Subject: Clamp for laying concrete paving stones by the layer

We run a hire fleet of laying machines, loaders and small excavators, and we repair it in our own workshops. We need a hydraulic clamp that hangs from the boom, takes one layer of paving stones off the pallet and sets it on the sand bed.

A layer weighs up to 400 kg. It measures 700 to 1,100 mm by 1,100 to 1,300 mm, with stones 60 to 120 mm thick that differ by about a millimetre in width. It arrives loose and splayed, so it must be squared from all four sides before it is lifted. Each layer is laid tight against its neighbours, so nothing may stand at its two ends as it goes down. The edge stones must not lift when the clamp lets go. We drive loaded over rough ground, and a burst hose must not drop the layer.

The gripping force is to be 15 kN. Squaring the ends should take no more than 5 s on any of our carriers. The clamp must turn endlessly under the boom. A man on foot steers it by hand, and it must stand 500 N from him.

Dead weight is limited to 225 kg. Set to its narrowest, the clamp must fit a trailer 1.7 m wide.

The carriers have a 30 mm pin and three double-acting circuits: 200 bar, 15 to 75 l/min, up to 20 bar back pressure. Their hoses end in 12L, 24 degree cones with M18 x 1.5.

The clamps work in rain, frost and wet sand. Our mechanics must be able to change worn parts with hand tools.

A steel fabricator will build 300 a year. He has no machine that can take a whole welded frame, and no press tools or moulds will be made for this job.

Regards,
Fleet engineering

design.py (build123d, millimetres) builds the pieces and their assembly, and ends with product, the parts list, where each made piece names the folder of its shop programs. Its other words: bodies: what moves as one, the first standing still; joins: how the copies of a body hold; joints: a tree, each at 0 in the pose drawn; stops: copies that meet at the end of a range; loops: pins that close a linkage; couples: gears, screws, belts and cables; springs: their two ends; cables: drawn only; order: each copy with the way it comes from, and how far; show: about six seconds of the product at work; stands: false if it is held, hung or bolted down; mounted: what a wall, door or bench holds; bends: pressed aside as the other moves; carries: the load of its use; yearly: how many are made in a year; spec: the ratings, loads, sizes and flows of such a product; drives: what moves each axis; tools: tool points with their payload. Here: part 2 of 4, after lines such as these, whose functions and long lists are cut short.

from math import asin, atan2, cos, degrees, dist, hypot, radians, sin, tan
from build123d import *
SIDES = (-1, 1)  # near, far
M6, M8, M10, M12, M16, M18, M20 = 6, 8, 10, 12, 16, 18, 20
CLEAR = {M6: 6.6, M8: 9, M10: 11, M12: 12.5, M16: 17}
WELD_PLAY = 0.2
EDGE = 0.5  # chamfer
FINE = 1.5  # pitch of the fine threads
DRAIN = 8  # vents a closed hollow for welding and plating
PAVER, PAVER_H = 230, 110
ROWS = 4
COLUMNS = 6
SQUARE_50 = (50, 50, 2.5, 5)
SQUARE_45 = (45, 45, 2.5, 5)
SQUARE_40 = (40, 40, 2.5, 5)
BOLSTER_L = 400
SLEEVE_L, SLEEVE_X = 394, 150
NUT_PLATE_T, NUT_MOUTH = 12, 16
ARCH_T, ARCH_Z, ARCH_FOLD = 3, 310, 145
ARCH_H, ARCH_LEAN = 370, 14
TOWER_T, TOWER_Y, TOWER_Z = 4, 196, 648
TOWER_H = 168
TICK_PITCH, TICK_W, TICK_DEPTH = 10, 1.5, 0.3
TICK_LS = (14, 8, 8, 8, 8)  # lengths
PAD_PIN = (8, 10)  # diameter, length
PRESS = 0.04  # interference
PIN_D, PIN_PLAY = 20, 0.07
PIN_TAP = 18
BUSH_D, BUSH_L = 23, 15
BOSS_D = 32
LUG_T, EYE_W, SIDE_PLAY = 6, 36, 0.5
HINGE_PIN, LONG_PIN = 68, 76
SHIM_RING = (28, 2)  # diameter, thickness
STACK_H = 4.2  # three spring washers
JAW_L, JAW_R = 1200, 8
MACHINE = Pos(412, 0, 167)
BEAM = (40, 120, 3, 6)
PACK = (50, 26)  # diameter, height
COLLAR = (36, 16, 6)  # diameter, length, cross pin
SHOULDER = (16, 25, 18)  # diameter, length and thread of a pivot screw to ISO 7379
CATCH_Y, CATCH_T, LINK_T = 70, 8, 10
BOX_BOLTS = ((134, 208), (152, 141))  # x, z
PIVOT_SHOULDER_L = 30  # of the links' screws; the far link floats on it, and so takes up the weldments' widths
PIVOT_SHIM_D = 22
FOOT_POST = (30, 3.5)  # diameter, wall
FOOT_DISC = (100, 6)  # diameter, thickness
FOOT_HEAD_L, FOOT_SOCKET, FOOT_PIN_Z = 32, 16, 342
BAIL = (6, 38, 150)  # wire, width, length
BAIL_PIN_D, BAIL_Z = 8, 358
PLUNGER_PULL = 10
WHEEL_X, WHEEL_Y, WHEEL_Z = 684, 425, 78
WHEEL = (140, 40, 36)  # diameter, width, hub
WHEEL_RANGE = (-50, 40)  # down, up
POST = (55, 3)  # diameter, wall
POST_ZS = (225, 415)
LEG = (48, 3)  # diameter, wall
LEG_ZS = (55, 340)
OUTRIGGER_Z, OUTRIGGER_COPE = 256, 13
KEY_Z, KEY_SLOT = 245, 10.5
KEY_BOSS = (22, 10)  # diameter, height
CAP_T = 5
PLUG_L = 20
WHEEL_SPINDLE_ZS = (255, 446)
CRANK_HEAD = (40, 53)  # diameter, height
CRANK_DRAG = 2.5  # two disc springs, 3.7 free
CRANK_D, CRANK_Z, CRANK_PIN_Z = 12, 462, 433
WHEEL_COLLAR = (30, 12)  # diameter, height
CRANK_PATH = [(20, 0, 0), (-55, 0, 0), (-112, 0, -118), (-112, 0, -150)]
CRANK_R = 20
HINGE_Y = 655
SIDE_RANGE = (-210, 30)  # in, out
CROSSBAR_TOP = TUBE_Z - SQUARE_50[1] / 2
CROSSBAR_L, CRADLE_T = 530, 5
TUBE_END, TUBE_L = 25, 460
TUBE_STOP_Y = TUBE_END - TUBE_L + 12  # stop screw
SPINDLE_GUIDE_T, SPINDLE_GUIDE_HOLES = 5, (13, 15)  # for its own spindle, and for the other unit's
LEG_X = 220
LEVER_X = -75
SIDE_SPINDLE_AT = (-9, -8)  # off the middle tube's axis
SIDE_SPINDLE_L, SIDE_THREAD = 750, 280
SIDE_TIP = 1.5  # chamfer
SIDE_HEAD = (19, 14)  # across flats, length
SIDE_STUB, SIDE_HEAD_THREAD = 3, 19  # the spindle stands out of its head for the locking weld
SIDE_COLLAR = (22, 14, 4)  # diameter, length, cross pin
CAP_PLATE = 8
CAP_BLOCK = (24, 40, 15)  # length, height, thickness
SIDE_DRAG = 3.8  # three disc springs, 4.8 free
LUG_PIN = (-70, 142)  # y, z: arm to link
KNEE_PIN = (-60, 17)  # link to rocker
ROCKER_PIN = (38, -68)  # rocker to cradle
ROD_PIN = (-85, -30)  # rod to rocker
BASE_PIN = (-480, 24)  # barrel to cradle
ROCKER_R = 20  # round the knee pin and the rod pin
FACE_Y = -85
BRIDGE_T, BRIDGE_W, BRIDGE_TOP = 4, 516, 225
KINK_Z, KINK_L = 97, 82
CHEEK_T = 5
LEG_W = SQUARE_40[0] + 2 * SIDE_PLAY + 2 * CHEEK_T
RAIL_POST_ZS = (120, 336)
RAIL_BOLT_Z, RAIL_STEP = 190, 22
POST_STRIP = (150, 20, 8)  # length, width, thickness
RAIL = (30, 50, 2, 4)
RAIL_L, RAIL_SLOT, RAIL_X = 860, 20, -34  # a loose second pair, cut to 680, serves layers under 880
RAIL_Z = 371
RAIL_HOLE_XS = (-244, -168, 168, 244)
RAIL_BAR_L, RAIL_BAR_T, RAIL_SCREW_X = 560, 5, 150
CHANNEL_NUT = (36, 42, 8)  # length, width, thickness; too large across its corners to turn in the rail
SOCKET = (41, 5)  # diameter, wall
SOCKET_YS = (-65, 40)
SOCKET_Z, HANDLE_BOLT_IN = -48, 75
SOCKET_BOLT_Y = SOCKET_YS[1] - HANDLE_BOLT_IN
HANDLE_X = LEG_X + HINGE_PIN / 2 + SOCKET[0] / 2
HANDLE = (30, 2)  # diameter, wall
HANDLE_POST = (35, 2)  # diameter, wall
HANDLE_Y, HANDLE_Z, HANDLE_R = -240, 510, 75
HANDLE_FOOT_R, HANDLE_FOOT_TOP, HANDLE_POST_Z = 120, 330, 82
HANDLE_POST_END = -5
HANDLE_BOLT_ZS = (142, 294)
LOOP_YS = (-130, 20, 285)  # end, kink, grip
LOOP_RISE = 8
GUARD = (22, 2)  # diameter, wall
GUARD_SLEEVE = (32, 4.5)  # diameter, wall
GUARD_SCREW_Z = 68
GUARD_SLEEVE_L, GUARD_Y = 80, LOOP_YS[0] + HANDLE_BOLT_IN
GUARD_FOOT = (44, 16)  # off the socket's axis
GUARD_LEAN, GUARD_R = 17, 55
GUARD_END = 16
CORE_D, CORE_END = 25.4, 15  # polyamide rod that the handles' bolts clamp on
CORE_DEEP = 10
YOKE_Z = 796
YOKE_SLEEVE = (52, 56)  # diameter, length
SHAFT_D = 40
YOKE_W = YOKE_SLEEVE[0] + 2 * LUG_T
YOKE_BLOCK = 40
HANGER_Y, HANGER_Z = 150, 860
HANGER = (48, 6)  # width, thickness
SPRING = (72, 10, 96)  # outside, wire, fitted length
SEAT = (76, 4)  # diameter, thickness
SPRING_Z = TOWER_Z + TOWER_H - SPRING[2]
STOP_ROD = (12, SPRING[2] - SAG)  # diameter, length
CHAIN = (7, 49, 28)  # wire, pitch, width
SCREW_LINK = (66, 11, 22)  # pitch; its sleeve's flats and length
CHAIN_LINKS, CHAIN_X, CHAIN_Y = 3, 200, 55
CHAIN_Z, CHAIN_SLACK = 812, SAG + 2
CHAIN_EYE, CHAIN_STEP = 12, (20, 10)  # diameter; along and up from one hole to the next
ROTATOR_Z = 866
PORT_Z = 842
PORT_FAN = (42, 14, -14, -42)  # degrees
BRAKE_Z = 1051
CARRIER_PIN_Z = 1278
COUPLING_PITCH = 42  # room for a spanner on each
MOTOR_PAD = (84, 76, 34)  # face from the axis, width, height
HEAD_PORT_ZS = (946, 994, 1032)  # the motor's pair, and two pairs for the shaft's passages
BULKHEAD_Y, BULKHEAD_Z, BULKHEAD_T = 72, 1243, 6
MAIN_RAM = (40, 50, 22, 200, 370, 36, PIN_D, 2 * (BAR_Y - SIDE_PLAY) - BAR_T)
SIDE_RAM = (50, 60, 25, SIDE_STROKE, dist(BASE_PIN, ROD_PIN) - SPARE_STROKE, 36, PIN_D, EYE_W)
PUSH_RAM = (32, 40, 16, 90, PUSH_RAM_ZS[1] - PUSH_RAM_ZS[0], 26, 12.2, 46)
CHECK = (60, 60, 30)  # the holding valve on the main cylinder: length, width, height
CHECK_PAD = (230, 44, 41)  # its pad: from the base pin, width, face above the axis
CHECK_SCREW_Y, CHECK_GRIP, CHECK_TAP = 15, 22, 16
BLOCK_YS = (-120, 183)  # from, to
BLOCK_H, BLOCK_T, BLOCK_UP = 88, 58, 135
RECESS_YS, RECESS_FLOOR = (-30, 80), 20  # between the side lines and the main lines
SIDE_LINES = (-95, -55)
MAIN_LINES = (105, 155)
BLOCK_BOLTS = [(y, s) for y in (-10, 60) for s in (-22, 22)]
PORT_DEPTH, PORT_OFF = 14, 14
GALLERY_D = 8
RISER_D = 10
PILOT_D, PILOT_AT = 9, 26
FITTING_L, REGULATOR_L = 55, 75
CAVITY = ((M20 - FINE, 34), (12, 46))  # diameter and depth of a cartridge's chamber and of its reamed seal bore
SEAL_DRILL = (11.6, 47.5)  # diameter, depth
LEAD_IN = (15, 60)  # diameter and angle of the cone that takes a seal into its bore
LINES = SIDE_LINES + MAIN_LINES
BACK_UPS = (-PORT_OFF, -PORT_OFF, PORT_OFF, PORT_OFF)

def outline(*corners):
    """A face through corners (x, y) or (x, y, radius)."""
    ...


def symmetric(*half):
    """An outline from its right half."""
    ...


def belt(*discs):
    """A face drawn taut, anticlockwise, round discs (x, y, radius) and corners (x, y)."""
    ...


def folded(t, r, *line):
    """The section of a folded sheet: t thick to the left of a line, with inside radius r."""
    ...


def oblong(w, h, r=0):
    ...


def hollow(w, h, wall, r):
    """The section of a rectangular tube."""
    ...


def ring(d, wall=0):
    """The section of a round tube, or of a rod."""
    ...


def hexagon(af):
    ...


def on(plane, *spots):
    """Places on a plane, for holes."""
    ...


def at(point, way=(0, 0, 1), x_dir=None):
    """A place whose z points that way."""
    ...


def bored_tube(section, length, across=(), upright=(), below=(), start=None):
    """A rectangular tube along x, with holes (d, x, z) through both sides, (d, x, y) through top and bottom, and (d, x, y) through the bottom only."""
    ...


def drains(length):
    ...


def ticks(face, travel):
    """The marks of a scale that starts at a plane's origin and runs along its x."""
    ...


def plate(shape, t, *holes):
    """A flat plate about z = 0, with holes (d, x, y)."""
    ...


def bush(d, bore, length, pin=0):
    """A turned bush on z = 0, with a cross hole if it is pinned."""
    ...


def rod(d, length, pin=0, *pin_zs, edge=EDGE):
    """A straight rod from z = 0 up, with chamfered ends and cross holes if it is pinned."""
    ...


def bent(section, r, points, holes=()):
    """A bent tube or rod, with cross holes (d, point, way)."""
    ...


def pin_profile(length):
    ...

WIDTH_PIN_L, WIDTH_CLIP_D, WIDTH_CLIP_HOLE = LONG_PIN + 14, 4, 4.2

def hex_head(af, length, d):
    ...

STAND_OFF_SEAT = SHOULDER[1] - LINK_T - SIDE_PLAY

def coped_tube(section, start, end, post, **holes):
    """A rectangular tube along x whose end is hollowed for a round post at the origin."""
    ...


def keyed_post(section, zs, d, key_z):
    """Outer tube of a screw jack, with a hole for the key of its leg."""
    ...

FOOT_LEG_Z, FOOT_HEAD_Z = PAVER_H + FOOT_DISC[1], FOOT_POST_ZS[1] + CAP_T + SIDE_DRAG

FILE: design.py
def make_foot_disc():
    r, t = FOOT_DISC[0] / 2, FOOT_DISC[1]
    with BuildPart() as part:
        revolve(Plane.XZ * outline((DRAIN / 2, 0), (r - 1, 0), (r, 1), (r, t - 2), (r - 30, t), (DRAIN / 2, t)), Axis.Z)
    return part.part


def knob(d, length, bore, depth, *cross):
    """Turned head with a blind bore from below, and cross holes (d, z, plane)."""
    with BuildPart() as part:
        revolve(Plane.XZ * outline((0, depth), (bore / 2, depth), (bore / 2, 0), (d / 2 - 0.5, 0), (d / 2, 0.5), (d / 2, length - 2), (d / 2 - 2, length), (0, length)), Axis.Z)
        for hole, z, plane in cross:
            with on(plane, (0, z)):
                Hole(hole / 2)
    return part.part


def make_foot_head():
    return knob(FOOT_POST[0], FOOT_HEAD_L, CLEAR[M12], FOOT_SOCKET, (SIDE_COLLAR[2], FOOT_PIN_Z - FOOT_HEAD_Z, Plane.XZ), (CLEAR[M8], BAIL_Z - FOOT_HEAD_Z, Plane.YZ))


BAIL_PIN_L = BAIL[1] + BAIL[0] + 2


def make_bail_pin():
    return rod(BAIL_PIN_D, BAIL_PIN_L)


BAIL_R, BAIL_PATH = 9, [(side * BAIL[1] / 2, 0, z) for side in SIDES for z in (-BAIL[2], -BAIL_PIN_D / 2)[::side]]


def make_bail():
    """Folding wire handle. The disc springs under the head keep the setting."""
    return bent(BAIL[:1], BAIL_R, BAIL_PATH)


def make_outrigger():
    return coped_tube(SQUARE_50, OUTRIGGER_COPE, WHEEL_X - MACHINE.position.X - BEAM[0], POST[0], below=[(DRAIN, POST[0], 0)])


def make_wheel_post():
    return keyed_post(POST, POST_ZS, CLEAR[M10], KEY_Z)


def make_key_boss():
    return bush(KEY_BOSS[0], M10, KEY_BOSS[1])


KEY_ZS = (KEY_Z - WHEEL_RANGE[1] - WHEEL_Z, KEY_Z - WHEEL_RANGE[0] - WHEEL_Z)


def make_wheel_leg():
    """Slides in the post; a screw in its slot keeps it from turning. Its origin is the axle."""
    with BuildPart() as part:
        extrude(Plane.XY.offset(LEG_ZS[0] - WHEEL_Z) * ring(*LEG), LEG_ZS[1] - LEG_ZS[0])
        extrude(Plane.YZ * belt(*[(0, z, KEY_SLOT / 2) for z in KEY_ZS]), LEG[0], mode=Mode.SUBTRACT)
        with on(Plane.YZ):
            Hole(PIN_D / 2)
    return part.part


def plug(tube, bore):
    """Closes a round tube from above; it is welded under its flange."""
    r, inner, b = tube[0] / 2, tube[0] / 2 - tube[1] - 0.2, bore / 2
    with BuildPart() as part:
        revolve(Plane.XZ * outline((b, CAP_T - PLUG_L), (inner - 1, CAP_T - PLUG_L), (inner, CAP_T - PLUG_L + 1), (inner, 0), (r, 0), (r, CAP_T - 1), (r - 1, CAP_T), (b, CAP_T)), Axis.Z)
    return part.part


def make_post_cap():
    return plug(POST, M16 + 0.5)


def make_leg_nut():
    # M16
    return plug(LEG, M16)


AXLE_L = LEG[0] + 2 * (3 + WHEEL[2] + SIDE_PLAY)


def make_axle():
    with BuildPart() as part:
        extrude(ring(PIN_D), AXLE_L / 2, both=True)
        chamfer(part.edges().filter_by(GeomType.CIRCLE), 1)
        with on(Plane.XY, (0, 0, -AXLE_L / 2), (0, 0, AXLE_L / 2)):
            Hole(M8 / 2, PIN_TAP)
            Hole(3.4, PIN_TAP + 4)
    return part.part


def make_wheel_spindle():
    # M16 is rolled on its lower end
    return rod(M16, WHEEL_SPINDLE_ZS[1] - WHEEL_SPINDLE_ZS[0], COLLAR[2], CRANK_PIN_Z - WHEEL_SPINDLE_ZS[0])


def make_wheel_collar():
    return bush(WHEEL_COLLAR[0], M16, WHEEL_COLLAR[1])


CRANK_HEAD_Z = POST_ZS[1] + CAP_T + CRANK_DRAG
CRANK_SOCKET = WHEEL_SPINDLE_ZS[1] + 1 - CRANK_HEAD_Z


def make_crank_head():
    return knob(*CRANK_HEAD, M16 + 0.5, CRANK_SOCKET, (COLLAR[2], CRANK_PIN_Z - CRANK_HEAD_Z, Plane.XZ), (CRANK_D + WELD_PLAY, CRANK_Z - CRANK_HEAD_Z, Plane.YZ))


def make_crank():
    return bent((CRANK_D,), CRANK_R, CRANK_PATH)


# ---------------------------------------------------------------- side units


def make_crossbar():
    return bored_tube(SQUARE_50, CROSSBAR_L)


SIDE_SCALE = Plane.XY.offset(SQUARE_50[1] / 2).shift_origin((NUT_PLATE_T / 2 + SLEEVE_L - HINGE_Y - SIDE_RANGE[1], -TICK_LS[0] / 2, SQUARE_50[1] / 2))  # read at the sleeve's mouth


def make_carrier_tube():
    with BuildPart() as part:
        add(bored_tube(SQUARE_50, TUBE_L, across=[(CLEAR[M8], TUBE_END - CAP_BLOCK[0] / 2, 0)], start=TUBE_END - TUBE_L))
        with on(Plane.XY.offset(SQUARE_50[1] / 2), (TUBE_STOP_Y, 0)):
            Hole(CLEAR[M10] / 2, 10)
        extrude(ticks(SIDE_SCALE, SIDE_RANGE), -TICK_DEPTH, mode=Mode.SUBTRACT)
    return part.part


def make_spindle_guide():
    # Stands out of the middle tube's tail: it leads the tube into its sleeve, and the spindle into the nut plate
    w, (x, z) = SQUARE_50[0] - 2 * SQUARE_50[2], SIDE_SPINDLE_AT
    return plate(oblong(w, w, 4), SPINDLE_GUIDE_T, *[(d, -side * x, z) for side, d in zip(SIDES, SPINDLE_GUIDE_HOLES)])


def make_spindle_cap():
    """Bears on the middle tube's end, and takes the side spindle's pull."""
    return plate(oblong(*SQUARE_50[:2], SQUARE_50[3]), CAP_PLATE, (CLEAR[M12], *SIDE_SPINDLE_AT))


def make_cap_block():
    # Welded behind the cap, and screwed to the tube's wall
    return plate(oblong(*CAP_BLOCK[:2]), CAP_BLOCK[2], (M8, 0, 0))


SIDE_HEAD_Y = TUBE_END + CAP_PLATE + SIDE_DRAG
SIDE_SPINDLE_Y, SIDE_COLLAR_Y = SIDE_HEAD_Y + SIDE_HEAD[1] + SIDE_STUB - SIDE_SPINDLE_L, TUBE_END - SIDE_COLLAR[1]


def make_side_spindle():
    # M12 is rolled on both ends
    return rod(M12, SIDE_SPINDLE_L, SIDE_COLLAR[2], SIDE_COLLAR_Y + SIDE_COLLAR[1] / 2 - SIDE_SPINDLE_Y, edge=SIDE_TIP)


def make_side_head():
    return hex_head(*SIDE_HEAD, M12)


def make_side_collar():
    return bush(SIDE_COLLAR[0], M12 + 0.2, *SIDE_COLLAR[1:])


def make_hinge_bracket():
    return plate(belt((0, 0, 23), (-24, CROSSBAR_TOP), (24, CROSSBAR_TOP)), LUG_T, (PIN_D, 0, 0))


# With the arm up, the rocker lies on a rod through the cradle, 10 degrees of the arm short of dead centre
ROCKER_STOP = tuple(Vector(ROD_PIN) + (Vector(ROCKER_PIN) - Vector(ROD_PIN)).normalized().rotate(Axis.Z, -90) * (ROCKER_R + STOP_ROD[0] / 2))[:2]


def make_cradle():
    """Sits on the crossbar and reaches back to the side cylinder's base."""
    w, top, low = SQUARE_50[0] / 2, CROSSBAR_TOP, CROSSBAR_TOP - 41
    shape = belt((*ROCKER_PIN, ROCKER_PIN[1] - top), (5, -54, 20), (-150, -22), (*BASE_PIN, 22), (-330, -46), (-110, top + 3), (-w - 30, low), (-w, low), (-w, top))
    return plate(shape, CRADLE_T, (PIN_D, *ROCKER_PIN), (PIN_D, *BASE_PIN), (STOP_ROD[0] + WELD_PLAY, *ROCKER_STOP))


PACKER_T = -LEVER_X - (LONG_PIN + SQUARE_50[0]) / 2


def make_packer():
    # Between cradle and carrier tube: it takes the arm's moment past the crossbar
    w, h = SQUARE_50[0] / 2, SQUARE_50[1] - SQUARE_50[3]
    return plate(outline((-40, 0, 3), (w, 0, 3), (w, h, 12), (-40, h, 3)), PACKER_T)


def make_rocker_plate():
    return plate(belt((*ROCKER_PIN, 21), (*KNEE_PIN, ROCKER_R), (*ROD_PIN, ROCKER_R)), LUG_T, (BOSS_D + 0.3, *ROCKER_PIN), (PIN_D, *KNEE_PIN), (PIN_D, *ROD_PIN))


ROCKER_W = LONG_PIN - 2 * CRADLE_T - 2 * SIDE_PLAY


def make_rocker_boss():
    return bush(BOSS_D, BUSH_D, ROCKER_W)


def make_link_boss():
    return bush(BOSS_D, BUSH_D, EYE_W)


def make_hinge_boss():
    return bush(BOSS_D, BUSH_D, LEG_W)


def make_link_web():
    return plate(oblong(EYE_W - 4, dist(LUG_PIN, KNEE_PIN) - BOSS_D), LINK_T)


KINK_END = (FACE_Y + KINK_L * sin(radians(45)), KINK_Z - KINK_L * cos(radians(45)))
BACK_Y = FACE_Y - BRIDGE_T


def make_bridge():
    """Face plate of a side arm: a portal whose two tongues fold out toward the hinges."""
    w, inner, shoulder, lintel = BRIDGE_W / 2, 182, KINK_Z + 4, BRIDGE_TOP - SQUARE_45[1]
    tongue = (LEG_X - LEG_W / 2, LEG_X + LEG_W / 2)
    face = symmetric((inner - 42, lintel, 20), (inner, lintel - 40, 20), (inner, shoulder), (tongue[0], shoulder), (tongue[0], 0), (tongue[1], 0), (tongue[1], shoulder), (w, shoulder, 4), (w, BRIDGE_TOP, 8))
    with BuildPart() as part:
        extrude(Plane.YZ * folded(BRIDGE_T, 8, KINK_END, (FACE_Y, KINK_Z), (FACE_Y, BRIDGE_TOP)), w, both=True)
        extrude(Plane.XZ * face, w, both=True, mode=Mode.INTERSECT)
        with on(Plane.XZ, *[(side * LEG_X, RAIL_BOLT_Z + k * RAIL_STEP) for side in SIDES for k in (0, 1)]):
            Hole(CLEAR[M10] / 2)
    return part.part


def make_leg_cheek():
    """Kinked side of an arm's leg; the rail post slides between two of them."""
    shift, rear = BRIDGE_T * sin(radians(45)), BACK_Y - SQUARE_45[0]
    knee = (BACK_Y, KINK_Z - BRIDGE_T * tan(radians(22.5)))
    shape = belt((0, 0, 23), (KINK_END[0] - shift, KINK_END[1] - shift), knee, (BACK_Y, BRIDGE_TOP), (rear, BRIDGE_TOP), (rear + 30, 100, 30))
    return plate(shape, CHEEK_T, (BOSS_D + 0.3, 0, 0))


def make_bridge_tube():
    return bored_tube(SQUARE_45, 2 * LEG_X - LEG_W, below=drains(2 * LEG_X - LEG_W))


def make_arm_lug():
    rear, under = BACK_Y - SQUARE_45[0], BRIDGE_TOP - SQUARE_45[1]
    return plate(belt((*LUG_PIN, 22), (BACK_Y, under), (rear, under), (rear, BRIDGE_TOP - 8), (rear - 12, BRIDGE_TOP - 8), (rear - 2, under - 2, 14)), LUG_T, (PIN_D, *LUG_PIN))


POST_HOLES = [RAIL_BOLT_Z - RAIL_POST_ZS[0] + k * RAIL_STEP for k in range(4)]


def make_rail_post():
    """Its row of holes sets the rail for thinner or thicker stones."""
    return bored_tube(SQUARE_40, RAIL_POST_ZS[1] - RAIL_POST_ZS[0], below=[(CLEAR[M10], x, 0) for x in POST_HOLES], start=0)


def make_post_strip():
    # Tapped behind the post's holes, so that the bolt clamps solid steel
    return plate(Pos(POST_STRIP[0] / 2, 0) * oblong(*POST_STRIP[:2]), POST_STRIP[2], *[(M10, x, 0) for x in POST_HOLES])


RAIL_BACK = FACE_Y - RAIL[0]


def make_rail_bar():
    foot = RAIL_POST_ZS[1] + RAIL_BAR_T
    with BuildPart() as part:
        extrude(Plane.YZ * folded(RAIL_BAR_T, JAW_R, (BACK_Y, foot), (RAIL_BACK, foot), (RAIL_BACK, RAIL_Z + RAIL[1] / 2 + 2)), RAIL_BAR_L / 2, both=True)
        with on(Plane.XZ, *[(side * RAIL_SCREW_X, RAIL_Z) for side in SIDES]):
            Hole(CLEAR[M10] / 2)
    return part.part


def make_rail():
    """Galvanised C-rail, 50 x 30; its back presses the stones, and has holes for shift adapters."""
    deep = RAIL[0]
    with BuildPart() as part:
        extrude(Plane.YZ * Pos(-deep / 2, 0) * hollow(*RAIL), RAIL_L / 2, both=True)
        extrude(Plane.YZ * Pos(-deep, 0) * oblong(deep, RAIL_SLOT), RAIL_L, both=True, mode=Mode.SUBTRACT)
        with on(Plane.XZ, *[(x, 0) for x in RAIL_HOLE_XS]):
            Hole(6.5, 5)
    return part.part


def make_channel_nut():
    return plate(oblong(*CHANNEL_NUT[:2], 3), CHANNEL_NUT[2], (M10, 0, 0))


# ---------------------------------------------------------------- handles


def round_tube(section, length):
    with BuildPart() as part:
        extrude(ring(*section), length)
    return part.part


def make_handle_socket():
    with BuildPart() as part:
        add(round_tube(SOCKET, SOCKET_YS[1] - SOCKET_YS[0]))
        with on(Plane.XZ, (0, SOCKET_BOLT_Y - SOCKET_YS[0])):
            Hole(CLEAR[M8] / 2)
    return part.part


HANDLE_FOOT_PATH = [(0, SOCKET_YS[1], SOCKET_Z), (0, HANDLE_Y, SOCKET_Z), (0, HANDLE_Y, HANDLE_FOOT_TOP)]
HANDLE_POST_PATH = [(0, HANDLE_Y, HANDLE_POST_Z), (0, HANDLE_Y, HANDLE_Z), (0, HANDLE_POST_END, HANDLE_Z)]
LOOP_TOP = HANDLE_Z + (LOOP_YS[2] - LOOP_YS[1]) * tan(radians(LOOP_RISE))
LOOP_PATH = [(side * HANDLE_X, y, z) for side in SIDES for y, z in list(zip(LOOP_YS, (HANDLE_Z, HANDLE_Z, LOOP_TOP)))[::-side]]
LEG_HOLES = [(CLEAR[M8], (0, HANDLE_Y, z), (0, 1, 0)) for z in HANDLE_BOLT_ZS]
GUARD_BASE = (GUARD_FOOT[0], SOCKET_Z + GUARD_FOOT[1])
GUARD_TOP = HANDLE_Z - HANDLE_POST[0] / 2 - GUARD[0] / 2
GUARD_WAY = Vector(sin(radians(GUARD_LEAN)), 0, cos(radians(GUARD_LEAN)))
GUARD_PATH = [(GUARD_BASE[0], 0, GUARD_BASE[1]), (GUARD_BASE[0] + (GUARD_TOP - GUARD_BASE[1]) * tan(radians(GUARD_LEAN)), 0, GUARD_TOP), (-GUARD_END, 0, GUARD_TOP)]


def make_handle_foot():
    return bent(HANDLE, HANDLE_FOOT_R, HANDLE_FOOT_PATH, [(CLEAR[M8], (0, SOCKET_BOLT_Y, SOCKET_Z), (0, 0, 1)), *LEG_HOLES])


def make_handle_post():
    return bent(HANDLE_POST, HANDLE_R, HANDLE_POST_PATH, [*LEG_HOLES, (CLEAR[M8], (0, GUARD_Y, HANDLE_Z), (0, 0, 1))])


def make_handle_loop():
    return bent(HANDLE, HANDLE_R, LOOP_PATH, [(CLEAR[M8], (side * HANDLE_X, GUARD_Y, HANDLE_Z), (0, 0, 1)) for side in SIDES])


def make_guard():
    """Fender on the machine side."""
    return bent(GUARD, GUARD_R, GUARD_PATH, [(CLEAR[M8], (0, 0, GUARD_TOP), (0, 0, 1))])


def core(length, *zs):
    with BuildPart() as part:
        extrude(ring(CORE_D), length)
        with on(Plane.XZ, *[(0, z) for z in zs]):
            Hole(CLEAR[M8] / 2)
    return part.part


def make_short_core():
    return core(HANDLE_BOLT_IN - CORE_DEEP + CORE_END, HANDLE_BOLT_IN - CORE_DEEP)


LONG_CORE_Z = SOCKET_Z + HANDLE_FOOT_R - 8


def make_long_core():
    """Stands in the bend of a handle's foot."""
    return core(HANDLE_FOOT_TOP - LONG_CORE_Z, *[z - LONG_CORE_Z for z in HANDLE_BOLT_ZS])


GUARD_PLUG_T = 4


def make_guard_plug():
    """Closes the guard's end, and fills it under the bolt."""
    r, outer, length = GUARD[0] / 2 - GUARD[1] - 0.2, GUARD[0] / 2, 2 * GUARD_END
    with BuildPart() as part:
        revolve(Plane.XZ * outline((0, -length), (r - 1, -length), (r, 1 - length), (r, 0), (outer, 0), (outer, GUARD_PLUG_T - 2), (outer - 2, GUARD_PLUG_T), (0, GUARD_PLUG_T)), Axis.Z)
        with on(Plane.YZ, (0, -GUARD_END)):
            Hole(CLEAR[M8] / 2)
    return part.part


def make_guard_sleeve():
    """Tapped for the screw that pinches the guard."""
    return keyed_post(GUARD_SLEEVE, (0, GUARD_SLEEVE_L), M8, GUARD_SCREW_Z)


def make_guard_lug():
    """Sits on the socket, whose axis is its origin; its top is square to the guard."""
    (x, z), (dx, dz) = GUARD_FOOT, (20 * cos(radians(GUARD_LEAN)), 20 * sin(radians(GUARD_LEAN)))
    with BuildPart() as part:
        extrude(outline((8, -24), (x + dx - 6, -8, 8), (x + dx, z - dz), (x - dx, z + dz), (8, z + dz + 2)), LINK_T / 2, both=True)
        Hole(SOCKET[0] / 2)
    return part.part


# ---------------------------------------------------------------- suspension

BLOCK_Y0, HANGER_UP = HANGER_Y - HANGER[1] / 2 - YOKE_BLOCK, HANGER_Z - YOKE_Z


def make_yoke_plate():
    end, low, high = BLOCK_Y0 + YOKE_BLOCK - 1, HANGER_UP - YOKE_BLOCK / 2, HANGER_UP + YOKE_BLOCK / 2
    return plate(symmetric((62, -26, 30), (BLOCK_Y0 - 1, 18, 20), (BLOCK_Y0 - 1, low, 4), (end, low, 3), (end, high, 3), (84, high, 10), (48, 26, 15)), LUG_T, (PIN_D, 0, 0))


def make_yoke_sleeve():
    """Takes the rotator's 40 shaft."""
    return bush(YOKE_SLEEVE[0], SHAFT_D + 0.2, YOKE_SLEEVE[1], PIN_D)


def make_yoke_block():
    with BuildPart() as part:
        extrude(Plane.YZ * oblong(YOKE_BLOCK, YOKE_BLOCK), YOKE_SLEEVE[0] / 2, both=True)
        Hole(M16 / 2)
    return part.part


YOKE_PIN_L, YOKE_PIN_HOLE = YOKE_W + COLLAR[1] + 4, YOKE_W + SIDE_PLAY + COLLAR[1] / 2


def make_yoke_pin():
    """All the load hangs on it, so a cross-pinned collar locks it."""
    with BuildPart() as part:
        revolve(pin_profile(YOKE_PIN_L), Axis.Z)
        with on(Plane.XZ, (0, -YOKE_PIN_HOLE)):
            Hole(COLLAR[2] / 2)
    return part.part


def make_chain_arm():
    # Reaches from the yoke toward the machine side. The chain hangs in one of three holes, and the middle one's seat is the origin
    root, rim = YOKE_W / 2 - CHAIN_X, CHAIN_EYE / 2 + 9
    holes = [(k * CHAIN_STEP[0], CHAIN_EYE / 2 - k * CHAIN_STEP[1]) for k in (1, 0, -1)]
    return plate(belt((*holes[0], rim), (*holes[2], rim), (root, 12), (root, -30)), LUG_T, *[(CHAIN_EYE, *hole) for hole in holes])


CHAIN_SEAT = 0.8  # a link's round end stands this far off a plate's edge
CHAIN_PITCHES = [SCREW_LINK[0], *[CHAIN[1]] * CHAIN_LINKS, SCREW_LINK[0]]
HOOK_Z = CHAIN_Z - sum(CHAIN_PITCHES) + 2 * CHAIN_SEAT + CHAIN_SLACK
RISE = HANGER_Z - YOKE_BLOCK / 2 - TOWER_Z - TOWER_H - TOWER_T


def make_chain_hook():
    # Closed eye on the arch; the chain's last link rides in its slot, and bears at its top when the clamp tips to the machine side
    r, lean, low = CHAIN_EYE / 2, tan(radians(ARCH_LEAN)), -CHAIN_SLACK - RISE - CHAIN[0]
    root = BOLSTER_L / 2 + ARCH_T - (HOOK_Z - ARCH_Z - ARCH_FOLD) * lean - CHAIN_X
    with BuildPart() as part:
        extrude(belt((0, low + r - 2, r + 8), (0, -r + 3, r + 8), (root - 11 * lean, 11), (root + 28 * lean, -28)), LUG_T / 2, both=True)  # its foot reaches down to the arch's window
        extrude(belt((0, low + r - 2, r), (0, -r, r)), LUG_T, both=True, mode=Mode.SUBTRACT)
    return part.part


def make_hanger():
    """Passes through the spring, which stands on its pointed foot."""
    w, seat = HANGER[0] / 2, SPRING_Z - SEAT[1] - HANGER_Z
    return plate(symmetric((0, seat - 62, 4), (SEAT[0] / 2, seat - 20, 3), (SEAT[0] / 2, seat, 3), (w, seat), (w, w, w)), HANGER[1], (CLEAR[M16], 0, 0))


def make_spring_seat():
    with BuildPart() as part:
        extrude(ring(SEAT[0]), SEAT[1])
        extrude(oblong(HANGER[0] + 1, HANGER[1] + 1), SEAT[1], mode=Mode.SUBTRACT)
    return part.part


def make_stop_rod():
    # Two stand inside each spring and meet the tower's flange on a bump; one lies across each cradle
    return rod(*STOP_ROD)


def make_damping_spring():
    return round_tube(SPRING[:2], SPRING[2])


# ---------------------------------------------------------------- valve block

# Side lines 0 and 1: in at the front, out at the back and below. The relief valve on top of line 0 lies between the two.
# Main lines 2 and 3: in on top, out at the back to the push-off, and through a sequence valve from below to the elbow at the front.
# The pressure valve in the far end lies between lines 3 and 2. All six faces are milled, for the seals of the ports and cartridges.
FRONT, BACK = Plane.XY.offset(BLOCK_T), Plane(origin=(0, 0, 0), x_dir=(1, 0, 0), z_dir=(0, 0, -1))
ABOVE, BELOW = (Plane(origin=(0, way * BLOCK_H / 2, BLOCK_T / 2), x_dir=(1, 0, 0), z_dir=(0, way, 0)) for way in (1, -1))
NEAR_END, FAR_END = (Plane(origin=(-y, 0, BLOCK_T / 2), x_dir=(0, 1, 0), z_dir=(way, 0, 0)) for y, way in zip(BLOCK_YS, (1, -1)))
PORTS = {(label, line): (face, (-y, s)) for line, y in enumerate(LINES) for label, face, s in
         (("front", FRONT, -PORT_OFF), ("back", BACK, -BACK_UPS[line]), ("below", BELOW, 0) if y in SIDE_LINES else ("above", ABOVE, 0))}
CAVITIES = [(ABOVE, (-SIDE_LINES[0], 0)), *[(BELOW, (-y, 0)) for y in MAIN_LINES], (FAR_END, (PORT_OFF, 0))]
PILOT = (NEAR_END, (PILOT_AT, 0))  # plugged cross drilling, from the relief valve to line 1
PILOT_TAP, TAP_RUN_OUT = 9, 3
PITCHES = {M10: 1, M18: FINE, M20: FINE}

# face, place, diameter, depth
BLOCK_DRILLINGS = [
    *[(face, spot, M18 - FINE, PORT_DEPTH + TAP_RUN_OUT) for face, spot in PORTS.values()],
    *[(face, spot, *step) for face, spot in CAVITIES for step in (CAVITY[0], SEAL_DRILL)],
    *[(face, spot, GALLERY_D, BLOCK_T / 2) for face, spot in PORTS.values() if face in (FRONT, BACK)],
    *[(face, spot, RISER_D, BLOCK_H / 2 + 5 + (PILOT_AT if face is BELOW else 0)) for face, spot in PORTS.values() if face in (ABOVE, BELOW)],
    (*CAVITIES[-1], GALLERY_D + 1, BLOCK_YS[1] - MAIN_LINES[0]),
    (*PILOT, PILOT_D, SIDE_LINES[1] - BLOCK_YS[0]),
    *[(BACK, (-y, s), CLEAR[M8], RECESS_FLOOR + 1) for y, s in BLOCK_BOLTS],
]
BLOCK_THREADS = [
    *[(face, spot, M18, PORT_DEPTH) for face, spot in PORTS.values()],
    *[(face, spot, M20, PORT_DEPTH) for face, spot in CAVITIES],
    (*PILOT, M10, PILOT_TAP),
]


def make_valve_block():
    with BuildPart() as part:
        extrude(Pos(-sum(BLOCK_YS) / 2, 0) * oblong(BLOCK_YS[1] - BLOCK_YS[0], BLOCK_H), BLOCK_T)
        extrude(FRONT * Pos(-sum(RECESS_YS) / 2, 0) * oblong(RECESS_YS[1] - RECESS_YS[0], 2 * BLOCK_H), RECESS_FLOOR - BLOCK_T, mode=Mode.SUBTRACT)
        for face, spot, d, depth in BLOCK_DRILLINGS + BLOCK_THREADS:
            with on(face, spot):
                Hole(d / 2, depth)
        (_, chamber), (seal, deep) = CAVITY
        for face, spot in CAVITIES:
            with on(face.offset(-chamber), spot):
                CounterSinkHole(seal / 2, LEAD_IN[0] / 2, deep - chamber, LEAD_IN[1])
    return part.part


# ---------------------------------------------------------------- bought units


def turned(*profile):
    """A round part from half its section (radius, z)."""
    with BuildPart() as part:
        revolve(Plane.XZ * outline(*profile), Axis.Z)
    return part.part


def ram_stations(bore, barrel, rod_d, stroke, length, eye, *_):
    """Along a cylinder from its base pin: the floor of the bore, the piston's length, the gland's inner and outer face."""
    floor, piston = eye / 2 + 18, round(0.6 * bore)
    return floor, piston, floor + piston + stroke, floor + piston + stroke + round(0.7 * bore)


def ram_ports(ram):
    """Where the hose ends of a cylinder's piston side and rod side lie, and the way they point."""
    return [((0, side * 12, ram[1] / 2 + 22), (-1, 0, 0)) for side in SIDES]


def ram_tube(ram):
    """Honed barrel along x with a welded eye."""
    bore, barrel, *_, eye, pin, width = ram
    floor, _, _, end = ram_stations(*ram)
    with BuildPart() as part:
        revolve(outline((eye / 2 - 6, 0), (eye / 2 - 6, eye / 2 - 4), (floor - 14, eye / 2 - 4), (floor - 10, barrel / 2), (end - 8, barrel / 2), (end - 8, bore / 2), (floor, bore / 2), (floor, 0)), Axis.X)
        extrude(Plane.XZ * ring(eye), width / 2, both=True)
        with on(Plane.XZ):
            Hole(pin / 2)
    return part.part


def ram_barrel(ram):
    """Steel pipes bring both ports to the base."""
    (bore, barrel, *_), (floor, _, gland, _) = ram, ram_stations(*ram)
    with BuildPart() as part:
        add(ram_tube(ram))
        for x, ((tip, y, z), _) in zip((floor + 14, gland - 14), ram_ports(ram)):
            extrude(Pos(x, y / 2, bore / 2) * oblong(22, 22, 5), barrel / 2 - bore / 2 + 12)
            extrude(Pos(x, y, barrel / 2 + 8) * oblong(18, 18, 3), 23)
            extrude(Plane.YZ.offset(x) * Pos(y, z) * ring(12), tip - x)
            extrude(Plane.YZ.offset(tip) * Pos(y, z) * ring(20), 26)
    return part.part


def ram_gland(ram):
    """Screwed gland, with the rod seal, guide ring and wiper."""
    bore, barrel, rod_d, *_ = ram
    *_, gland, end = ram_stations(*ram)
    r = rod_d / 2 + 0.05
    with BuildPart() as part:
        revolve(outline((gland, r), (gland, bore / 2), (end - 8, bore / 2), (end - 8, barrel / 2), (end - 2, barrel / 2), (end, barrel / 2 - 2), (end, r + 4), (end + 2, r + 2), (end + 2, r)), Axis.X)
        with on(Plane.YZ.offset(end), *[(0, side * (barrel + rod_d + 4) / 4) for side in SIDES]):
            Hole(2, 4)
    return part.part


def ram_rod(ram):
    """Chromed rod with its piston; its origin is the eye."""
    bore, _, rod_d, _, length, eye, pin, width = ram
    floor, piston, *_ = ram_stations(*ram)
    back, r = floor - length, bore / 2 - 0.05
    with BuildPart() as part:
        revolve(outline((back, 0), (back, r), (back + piston, r), (back + piston, rod_d / 2), (0, rod_d / 2), (0, 0)), Axis.X)
        extrude(Plane.XZ * ring(eye), width / 2, both=True)
        with on(Plane.XZ):
            Hole(pin / 2)
    return part.part


CHECK_SEAT = Pos(CHECK_PAD[0], 0, CHECK_PAD[2])
CHECK_SCREWS = [Pos(0, side * CHECK_SCREW_Y) for side in SIDES]


def make_main_barrel():
    """The rod side opens straight into the pad for the holding valve; a steel pipe brings the piston side there."""
    (x, wide, face), low, port = CHECK_PAD, MAIN_RAM[0] / 2 + 1, ram_stations(*MAIN_RAM)[0] + 14
    with BuildPart() as part:
        add(ram_tube(MAIN_RAM))
        extrude([Pos(x, 0, low) * oblong(CHECK[0], wide, 3), Pos(port, 0, low) * oblong(22, 22, 5)], face - low)
        extrude(Plane.YZ.offset(port) * Pos(0, face - 8) * ring(12), x - port)
        with Locations(*[CHECK_SEAT * spot for spot in CHECK_SCREWS]):
            Hole(M8 / 2, CHECK_TAP)
    return part.part


def make_main_gland():
    return ram_gland(MAIN_RAM)


def make_main_rod():
    return ram_rod(MAIN_RAM)


def make_side_barrel():
    return ram_barrel(SIDE_RAM)


def make_side_gland():
    return ram_gland(SIDE_RAM)


def make_side_rod():
    return ram_rod(SIDE_RAM)


def make_push_barrel():
    return ram_barrel(PUSH_RAM)


def make_push_gland():
    return ram_gland(PUSH_RAM)


def make_push_rod():
    return ram_rod(PUSH_RAM)


EAR_W, EAR_R, BRAKE_T, FORK_T, CHEEK_X, SHAFT_PORT_R, STUD_L = 84, 52, 4, 12, 48, 93, 12
HEAD_PORTS = [(-x, side * COUPLING_PITCH / 2, z) for x, z in zip((MOTOR_PAD[0], EAR_R, EAR_R), HEAD_PORT_ZS) for side in SIDES]
BULKHEAD_PORTS = [(-CHEEK_X - BULKHEAD_T, side * BULKHEAD_Y, BULKHEAD_Z + k * COUPLING_PITCH) for k in (1, 0, -1) for side in SIDES]
HEAD_SPOTS, ADAPTER_SPOTS = ([at((x, y, z - origin), (-1, 0, 0), (0, 0, 1)) for x, y, z in ports] for ports, origin in ((HEAD_PORTS, ROTATOR_Z), (BULKHEAD_PORTS, BRAKE_Z)))


def hose_end(plane, length):
    """Sketches and lengths of a crimped hose end that stands on a plane."""
    return [(plane * ring(14), length), (plane.offset(length - 44) * hexagon(21), 14), (plane.offset(length - 27) * ring(20), 27)]


def make_rotator_housing():
    """Bearing case, vane ring and head, with the ear and six ports; its origin is its underside."""
    ear = BRAKE_Z - ROTATOR_Z
    with BuildPart() as part:
        revolve(Plane.XZ * outline((25.1, 0), (48, 0), (68, 12, 8), (68, 62), (76, 64), (76, 96), (70, 108), (0, 108), (0, 92), (45.1, 92), (45.1, 58), (35.1, 58), (35.1, 22), (25.1, 22)), Axis.Z)
        with BuildSketch(Plane.XY.offset(16)):
            with PolarLocations(67, 8, 22.5):
                Circle(11)
        extrude(amount=80)
        extrude(Plane.XZ * symmetric((EAR_R, 108), (EAR_R, ear + 42, 40)), EAR_W / 2, both=True)
        extrude(Plane.YZ.offset(-MOTOR_PAD[0]) * Pos(0, HEAD_PORT_ZS[0] - ROTATOR_Z) * oblong(*MOTOR_PAD[1:], 8), MOTOR_PAD[0] - EAR_R)
        with Locations(*HEAD_SPOTS):
            Hole(M18 / 2, PORT_DEPTH)
        with on(Plane.XZ, (0, ear)):
            Hole(M20 / 2 + 0.25)
    return part.part


def make_rotator_shaft():
    """Shaft, port ring, thrust collar and vane rotor; it shares the housing's origin."""
    low, ports = YOKE_Z - YOKE_SLEEVE[1] / 2 - ROTATOR_Z, PORT_Z - ROTATOR_Z
    r, shoulder = SHAFT_D / 2, low + YOKE_SLEEVE[1]
    with BuildPart() as part:
        revolve(Plane.XZ * outline((0, low), (r - 1, low), (r, low + 1), (r, shoulder), (25, shoulder), (25, ports - 15), (30, ports - 15), (30, ports + 15), (25, ports + 15), (25, 22.1), (35, 22.1), (35, 58.1), (45, 58.1), (45, 91.9), (0, 91.9)), Axis.Z)
        for angle in PORT_FAN:
            for sketch, length in hose_end(Plane(origin=(0, 0, ports), z_dir=(-cos(radians(angle)), -sin(radians(angle)), 0)), SHAFT_PORT_R):
                extrude(sketch, length)
        with on(Plane.YZ, (0, YOKE_Z - ROTATOR_Z)):
            Hole(PIN_D / 2, SHAFT_D)
    return part.part


FORK_OUT = EAR_W / 2 + BRAKE_T + FORK_T


def make_carrier_adapter():
    """Fork over the rotator's ear, neck, socket for the carrier's 30 pin, the bypass valve, and six bulkhead couplings with 12L ends for the carrier's hoses."""
    pin, middle, tall = CARRIER_PIN_Z - BRAKE_Z, BULKHEAD_Z - BRAKE_Z, COUPLING_PITCH + 16
    inner, outer = BULKHEAD_Y - 16, BULKHEAD_Y + 16
    with BuildPart() as part:
        extrude(Plane.YZ * outline(*[(side * y, z) for side in SIDES for y, z in [(FORK_OUT - FORK_T, 58), (FORK_OUT - FORK_T, -46), (FORK_OUT, -46), (FORK_OUT, 40), (FORK_OUT - 20, 104)][::side]]), 46, both=True)
        extrude(Plane.XZ * symmetric((46, -46, 30), (46, 110)), FORK_OUT, both=True, mode=Mode.INTERSECT)
        extrude(Plane.XY.offset(104) * ring(96, 8), 84)
        extrude(Plane.XY.offset(188) * oblong(96, 96, 12), 10)
        extrude([Plane.YZ.offset(x) * symmetric((42, 198), (42, pin + 42, 40)) for x in (FORK_T / 2 - CHEEK_X, CHEEK_X - FORK_T / 2)], FORK_T / 2, both=True)
        extrude(Plane.YZ.offset(-CHEEK_X) * Pos(0, middle) * symmetric((inner, -10, 6), (inner, -tall, 12), (outer, -tall, 12), (outer, tall, 12), (inner, tall, 12), (inner, 10, 6)), -BULKHEAD_T)
        extrude([spot * hexagon(24) for spot in ADAPTER_SPOTS], -PORT_DEPTH - 2)
        extrude([spot * ring(M18) for spot in ADAPTER_SPOTS], -PORT_DEPTH - 2 - STUD_L)
        extrude(Plane.XZ * outline((42, 106), (84, 106), (84, 20, 4), (120, 20, 4), (120, 132, 10), (42, 132)), 24, both=True)
        extrude(Plane.XY.offset(20) * Pos(102, 0) * hexagon(24), -22)
        with Locations(*ADAPTER_SPOTS):
            Hole(M18 / 2, PORT_DEPTH)
            Hole(GALLERY_D / 2, 2 * PORT_DEPTH + 1)
        with on(Plane.XZ):
            Hole(M20 / 2 + 0.25)
        with on(Plane.YZ, (0, pin)):
            Hole(15.2)
    return part.part


def make_brake_disc():
    return bush(70, M20 + 1, BRAKE_T)


def make_plunger_body():
    """M20 x 1.5, with its spring inside."""
    with BuildPart() as part:
        add(turned((0, -11), (10, -11), (10, 0), (8.5, 0), (8.5, 22), (0, 22)))
        extrude(hexagon(24), 7)
        extrude(Plane.XY.offset(-11) * ring(12.1), 18 + PLUNGER_PULL, mode=Mode.SUBTRACT)
        Hole(3.05)
    return part.part


def make_plunger_pin():
    with BuildPart() as part:
        add(turned((0, -21), (5, -21), (6, -20), (6, 7), (3, 7), (3, 22), (5, 22), (5, 30), (0, 30)))
        with Locations(at((0, 0, 39), (1, 0, 0))):
            Torus(12, 1.8)
    return part.part


def make_wheel():
    """Polyamide wheel; its washer lies in a recess on the outer side."""
    d, w, hub = WHEEL
    return turned((10.1, 0), (d / 2, 0, 6), (d / 2, w, 6), (20, w), (16, hub), (10.1, hub))


def make_fitting():
    """Stud coupling with a 12L hose end."""
    with BuildPart() as part:
        extrude(ring(M18), -STUD_L)
        extrude(hexagon(24), 8)
        for sketch, length in hose_end(Plane.XY, FITTING_L):
            extrude(sketch, length)
        Hole(GALLERY_D / 2)
    return part.part


def regulator():
    """Stud body with a 12L hose end. It meters the oil that flows from the hose into the port, and lets it out freely."""
    with BuildPart() as part:
        extrude(ring(M18), -STUD_L)
        extrude(hexagon(24), REGULATOR_L - FITTING_L + 8)
        for sketch, length in hose_end(Plane.XY, REGULATOR_L):
            extrude(sketch, length)
        Hole(GALLERY_D / 2)
    return part.part


def make_main_regulator():
    return regulator()


def make_side_regulator():
    return regulator()


def make_rotator_regulator():
    return regulator()


ELBOW_UP, ELBOW_L = 30, 60


def make_elbow():
    """Adjustable stud elbow with a 12L hose end, which points to -y."""
    with BuildPart() as part:
        extrude(ring(M18), -STUD_L)
        extrude(hexagon(24), 8)
        extrude(ring(16), ELBOW_UP + 8)
        for sketch, length in hose_end(Plane(origin=(0, 0, ELBOW_UP), z_dir=(0, -1, 0)), ELBOW_L):
            extrude(sketch, length)
        extrude(Plane.XY.offset(ELBOW_UP + GALLERY_D / 2 + 1) * ring(GALLERY_D), -FITTING_L, mode=Mode.SUBTRACT)
        extrude(Plane.XZ * Pos(0, ELBOW_UP) * ring(GALLERY_D - 1), ELBOW_L, mode=Mode.SUBTRACT)
    return part.part


def cartridge(stem):
    """Its nose seals in the cavity's reamed bore, and its head on the block's face."""
    nose, tip = CAVITY[1]
    with BuildPart() as part:
        add(turned((0, 1 - tip), (nose / 2 - EDGE, 1 - tip), (nose / 2, 1 + EDGE - tip), (nose / 2, -STUD_L), (10, -STUD_L), (10, 0), (9, 0), (9, 18), (4, 18), (4, 18 + stem), (0, 18 + stem)))
        extrude(hexagon(24), 10)
        extrude(Plane.XY.offset(18) * hexagon(13), 5)
    return part.part


def make_relief_valve():
    return cartridge(45)


def make_sequence_valve():
    return cartridge(12)


def make_pressure_valve():
    return cartridge(6)


CHECK_PORTS = [(CHECK[0] / 2 + 45, side * 18, CHECK[2] / 2) for side in SIDES]
CHECK_GAUGE_PORT = at((-CHECK[0] / 2, 0, CHECK[2] / 2), (-1, 0, 0))


def make_check_valve():
    with BuildPart() as part:
        extrude(oblong(*CHECK[:2], 2), CHECK[2])
        for _, y, z in CHECK_PORTS:
            for sketch, length in hose_end(Plane(origin=(CHECK[0] / 2, y, z), z_dir=(1, 0, 0)), 45):
                extrude(sketch, length)
        extrude(Plane.XZ * Pos(-15, CHECK[2] / 2) * hexagon(22), CHECK[1] / 2 + 10, both=True)
        with Locations(*[spot * Pos(0, 0, CHECK[2]) for spot in CHECK_SCREWS]):
            CounterBoreHole(CLEAR[M8] / 2, 7.5, CHECK[2] - CHECK_GRIP)
        with Locations(CHECK_GAUGE_PORT):
            Hole(M10 / 2, PILOT_TAP + 2)
    return part.part


def make_port_plug():
    with BuildPart() as part:
        add(turned((0, -8), (5, -8), (5, 0), (7, 0), (7, 3), (0, 3)))
        extrude(Plane.XY.offset(3) * hexagon(5), -5, mode=Mode.SUBTRACT)
    return part.part


REDUCER, REDUCER_AT, REDUCER_TAP = (60, 100, 40), (143, 175), 20
REDUCER_PORTS = [(-REDUCER[0] / 2 - 45, (k - 1.5) * 25, -REDUCER[2] / 2) for k in range(4)]


def make_reducing_valve():
    # Limits the push-off to 40 bar; it hangs behind its mounting face
    with BuildPart() as part:
        extrude(oblong(*REDUCER[:2], 2), -REDUCER[2])
        for _, y, z in REDUCER_PORTS:
            for sketch, length in hose_end(Plane(origin=(-REDUCER[0] / 2, y, z), z_dir=(-1, 0, 0)), 45):
                extrude(sketch, length)
        extrude(Plane(origin=(0, REDUCER[1] / 2, -REDUCER[2] / 2), z_dir=(0, 1, 0)) * hexagon(22), 30)
        with on(Plane.XY, *[(x - REDUCER_AT[0], z - REDUCER_AT[1]) for x, z in BOX_BOLTS]):
            Hole(M10 / 2, REDUCER_TAP)
    return part.part


def disc_springs(d, bore, high, count, t):
    """Cupped washers, stacked rim to rim."""
    step, r, b = high / count, d / 2, bore / 2
    rim = [(k * step + (step - t) * (k % 2 == 0), k * step + (step - t) * (k % 2 == 1)) for k in range(count)]
    outer = [p for k, (z, _) in enumerate(rim) for p in ((r, z), (r, z + t), *([(b + 1, (k + 1) * step)] if k % 2 and k < count - 1 else []))]
    outer = [p for k, p in enumerate(outer) if k == 0 or dist(p, outer[k - 1]) > 1e-6]
    return turned((b, 0), (b + 1, 0), *outer, *([(b + 1, high)] if count % 2 == 0 else []), (b, high))


def make_spring_washers():
    return disc_springs(20, 10.2, STACK_H, 3, 1.1)


def make_spring_pack():
    """Three nested triples, 26.55 free. At 200 bar a disc bears 5.8 kN, at half its cone's height."""
    return disc_springs(PACK[0], 20.4, PACK[1], 3, 3 * 2.5)


BRAKE_SPRINGS_H = 11.2


def make_brake_springs():
    """12.6 free; they keep the brake's drag as its discs wear."""
    return disc_springs(40, 20.4, BRAKE_SPRINGS_H, 4, 2.25)


def make_shim_ring():
    return washer(PIN_D + 0.2, *SHIM_RING)


LINK_FLOAT = (PIVOT_SHOULDER_L - STAND_OFF_SEAT - LINK_T) / 2  # on each side of a push link
PIVOT_SHIMS_T = LINK_FLOAT - SIDE_PLAY / 2


def make_pivot_shims():
    # A pack of rings, picked at assembly to bring the push lugs in line with the cylinder
    return washer(SHOULDER[0] + 0.2, PIVOT_SHIM_D, PIVOT_SHIMS_T)


def make_side_drag():
    return disc_springs(25, 12.2, SIDE_DRAG, 3, 0.9)


def make_crank_drag():
    return disc_springs(31.5, 16.3, CRANK_DRAG, 2, 0.8)


def make_wrapped_bush():
    return washer(PIN_D, BUSH_D + PRESS, BUSH_L)


CLIP_LEG = 40


def make_width_clip():
    """Spring cotter; its bowed leg snaps over the width pin, whose axis is its origin."""
    return bent((WIDTH_CLIP_D,), 4, [(x, 0, z) for x, z in ((0, -CLIP_LEG), (0, 38), (20, 38), (20, 22), (5.5, 11.5), (16.5, 0), (5.5, -11.5), (18, -28))])


def make_adjusting_chain():
    # Long links to DIN 763 between two screw links; it hangs from its origin
    d, _, wide = CHAIN
    r, bedded = (wide - d) / 2, 0.2
    lines = [SlotOverall(pitch + d - bedded, 2 * r, rotation=90).wire() for pitch in CHAIN_PITCHES]
    links = [sweep(Plane(origin=line @ 0, z_dir=line % 0) * ring(d), line) for line in lines]
    with BuildPart() as part:
        for k, (link, pitch) in enumerate(zip(links, CHAIN_PITCHES)):
            middle = Pos(0, 0, -sum(CHAIN_PITCHES[:k]) - pitch / 2)
            add(middle * (Plane.XZ if k % 2 else Plane.YZ).location * link)
            if pitch == SCREW_LINK[0]:
                extrude(middle * Pos(0, r) * hexagon(SCREW_LINK[1]), SCREW_LINK[2] / 2, both=True)
    return part.part


def make_paver_layer():
    """The load: chamfered concrete pavers."""
    with BuildPart() as part:
        with GridLocations(PAVER + 2 / (ROWS - 1) * 2, PAVER + 2 / (COLUMNS - 1) * 2, ROWS, COLUMNS):
            Box(PAVER - 4, PAVER - 4, PAVER_H, align=(Align.CENTER, Align.CENTER, Align.MIN))
        chamfer(part.edges().group_by(Axis.Z)[-1], 5)
        Box(ROWS * PAVER - 40, COLUMNS * PAVER - 40, PAVER_H - 30, align=(Align.CENTER, Align.CENTER, Align.MIN))
    return part.part


# ---------------------------------------------------------------- screws, nuts and washers

# Screws are 8.8. Those that go into tapped holes are set with medium threadlocker.
HEX = {M8: (13, 5.3, 6.8, 9.2), M10: (16, 6.4, 8.4, 11.4), M16: (24, 10, 14.8, 0), M20: (30, 12.5, 18, 0)}  # flats, head, nut, locknut


def hex_body(af, high):
    r, e = af / 2 / cos(radians(30)) + 0.1, af * 0.06
    with BuildPart() as part:
        extrude(hexagon(af), high)
        revolve(Plane.XZ * outline((0, 0), (af / 2 - 0.1, 0), (r, e), (r, high - e), (af / 2 - 0.1, high), (0, high)), Axis.Z, mode=Mode.INTERSECT)
    return part.part


def hex_bolt(d, length):
    with BuildPart() as part:
        add(hex_body(*HEX[d][:2]))
        extrude(ring(d), -length)
    return part.part


def keyed_screw(d, length, key, *head):
    """A screw with a hexagon socket, from its head's half section."""
    with BuildPart() as part:
        add(turned((0, -length), (d / 2 - 0.6, -length), (d / 2, 0.6 - length), *head, (0, head[-1][1])))
        extrude(Plane.XY.offset(head[-1][1]) * hexagon(key), -0.45 * d, mode=Mode.SUBTRACT)
    return part.part


def button_screw(d, length):
    r, high = 0.875 * d, 0.55 * d
    return keyed_screw(d, length, {M6: 4, M8: 5, M10: 6}[d], (d / 2, 0), (r, 0), (r, 0.15 * high), (0.8 * r, 0.65 * high), (0.45 * r, high))


def cap_screw(d, length):
    r, key = {M8: (6.5, 6), M10: (8, 8)}[d]
    return keyed_screw(d, length, key, (d / 2, 0), (r, 0), (r, 0.9 * d), (0.9 * r, d))


def nut(d, high, locking=0):
    with BuildPart() as part:
        add(hex_body(HEX[d][0], high))
        if locking:
            extrude(ring(HEX[d][0] * 0.88), locking)
        Hole(d / 2)
    return part.part


def washer(bore, d, t):
    return round_tube((d, (d - bore) / 2), t)


def make_finger_screw():
    return button_screw(M10, 25)


def make_pin_screw():
    return button_screw(M8, 16)


def make_short_screw():
    return button_screw(M8, 8)


def make_cover_screw():
    return button_screw(M6, 8)


def make_stop_screw():
    return cap_screw(M10, 16)


def make_block_screw():
    return cap_screw(M8, 35)


EYE_SHOULDER = (12, 60, 16)  # diameter, length, thread


def shoulder_screw(d, length, threaded):
    m, head, high, key = {12: (M10, 18, 9, 6), 16: (M12, 24, 11, 8)}[d]
    r = d / 2 - 0.03
    return keyed_screw(m, length + threaded, key, (m / 2, -length), (r, -length), (r, 0), (head / 2, 0), (head / 2, high - 1), (head / 2 - 1, high))


def make_shoulder_screw():
    return shoulder_screw(*SHOULDER)


def make_pivot_screw():
    return shoulder_screw(SHOULDER[0], PIVOT_SHOULDER_L, SHOULDER[2])


def make_eye_screw():
    return shoulder_screw(*EYE_SHOULDER)


def make_link_bolt():
    return hex_bolt(M8, 30)


def make_handle_bolt():
    return hex_bolt(M8, 45)


def make_socket_bolt():
    return hex_bolt(M8, 55)


def make_guard_bolt():
    return hex_bolt(M8, 70)


def make_rail_bolt():
    return hex_bolt(M10, 20)


def make_spigot_bolt():
    return hex_bolt(M10, 55)


def make_hanger_bolt():
    return hex_bolt(M16, 30)


BRAKE_BOLT_L, BRAKE_THREAD, BRAKE_PIN_AT = 180, 52, 168


def make_brake_bolt():
    """Its plain shank carries ear and fork; a cross pin keeps its nuts from coming off."""
    with BuildPart() as part:
        add(hex_bolt(M20, BRAKE_BOLT_L))
        with on(Plane.XZ, (0, -BRAKE_PIN_AT)):
            Hole(COLLAR[2] / 2)
    return part.part


def make_locknut_m8():
    return nut(M8, *HEX[M8][2:])


def make_locknut_m10():
    return nut(M10, *HEX[M10][2:])


def make_brake_nut():
    return nut(M20, HEX[M20][2])


def make_brake_locknut():
    return nut(M20, 10)


def make_pin_washer():
    return washer(8.4, 24, 2)


def make_washer_m16():
    return washer(17, 30, 3)


def make_washer_m20():
    return washer(21, 37, 3)


SPRING_PIN_L, SMALL_PIN_L = 35, 20


def make_spring_pin():
    return round_tube((COLLAR[2] + PRESS, 1.2), SPRING_PIN_L)


def make_pad_pin():
    return round_tube((PAD_PIN[0] + PRESS, 1.5), PAD_PIN[1])


def make_small_spring_pin():
    return round_tube((SIDE_COLLAR[2] + PRESS, 0.8), SMALL_PIN_L)


# ---------------------------------------------------------------- where the copies go, and in what order

SPOT, BODY, JOINS, JOINTS, STOPS, LOOPS, COUPLES, DRIVES, SPRINGS, ORDER = {}, {}, [], [], [], [], [], [], [], []
UP, DOWN, EAST, WEST, OUT, IN = (0, 0, 1), (0, 0, -1), (1, 0, 0), (-1, 0, 0), (0, 1, 0), (0, -1, 0)
EMPTY, BAIL_UP, CATCH_UP = {"layer": 150}, 163, 87
FLIP, END = Rot(180, 0, 0), {-1: "near", 1: "far"}


def xz(x, y, z):
    return Pos(x, y, z) * Plane.XZ.location


def yz(x, y, z):
    return Pos(x, y, z) * Plane.YZ.location


def along_y(x, y, z, side=1):
    return Pos(x, y, z) * Rot(0, 0, 90 * side)


def turn_to(side):
    return Rot(0, 0, 0 if side > 0 else 180)


def point(spot, p=(0, 0, 0)):
    return [round(v, 3) for v in (spot * Pos(*p)).position]


def heading(spot, way=UP):
    return [round(v, 6) + 0 for v in (spot * Pos(*way)).position - spot.position]


def copies(piece, shape):
    return [spot * shape for name, spot in SPOT.items() if name.rpartition("-")[0] == piece]
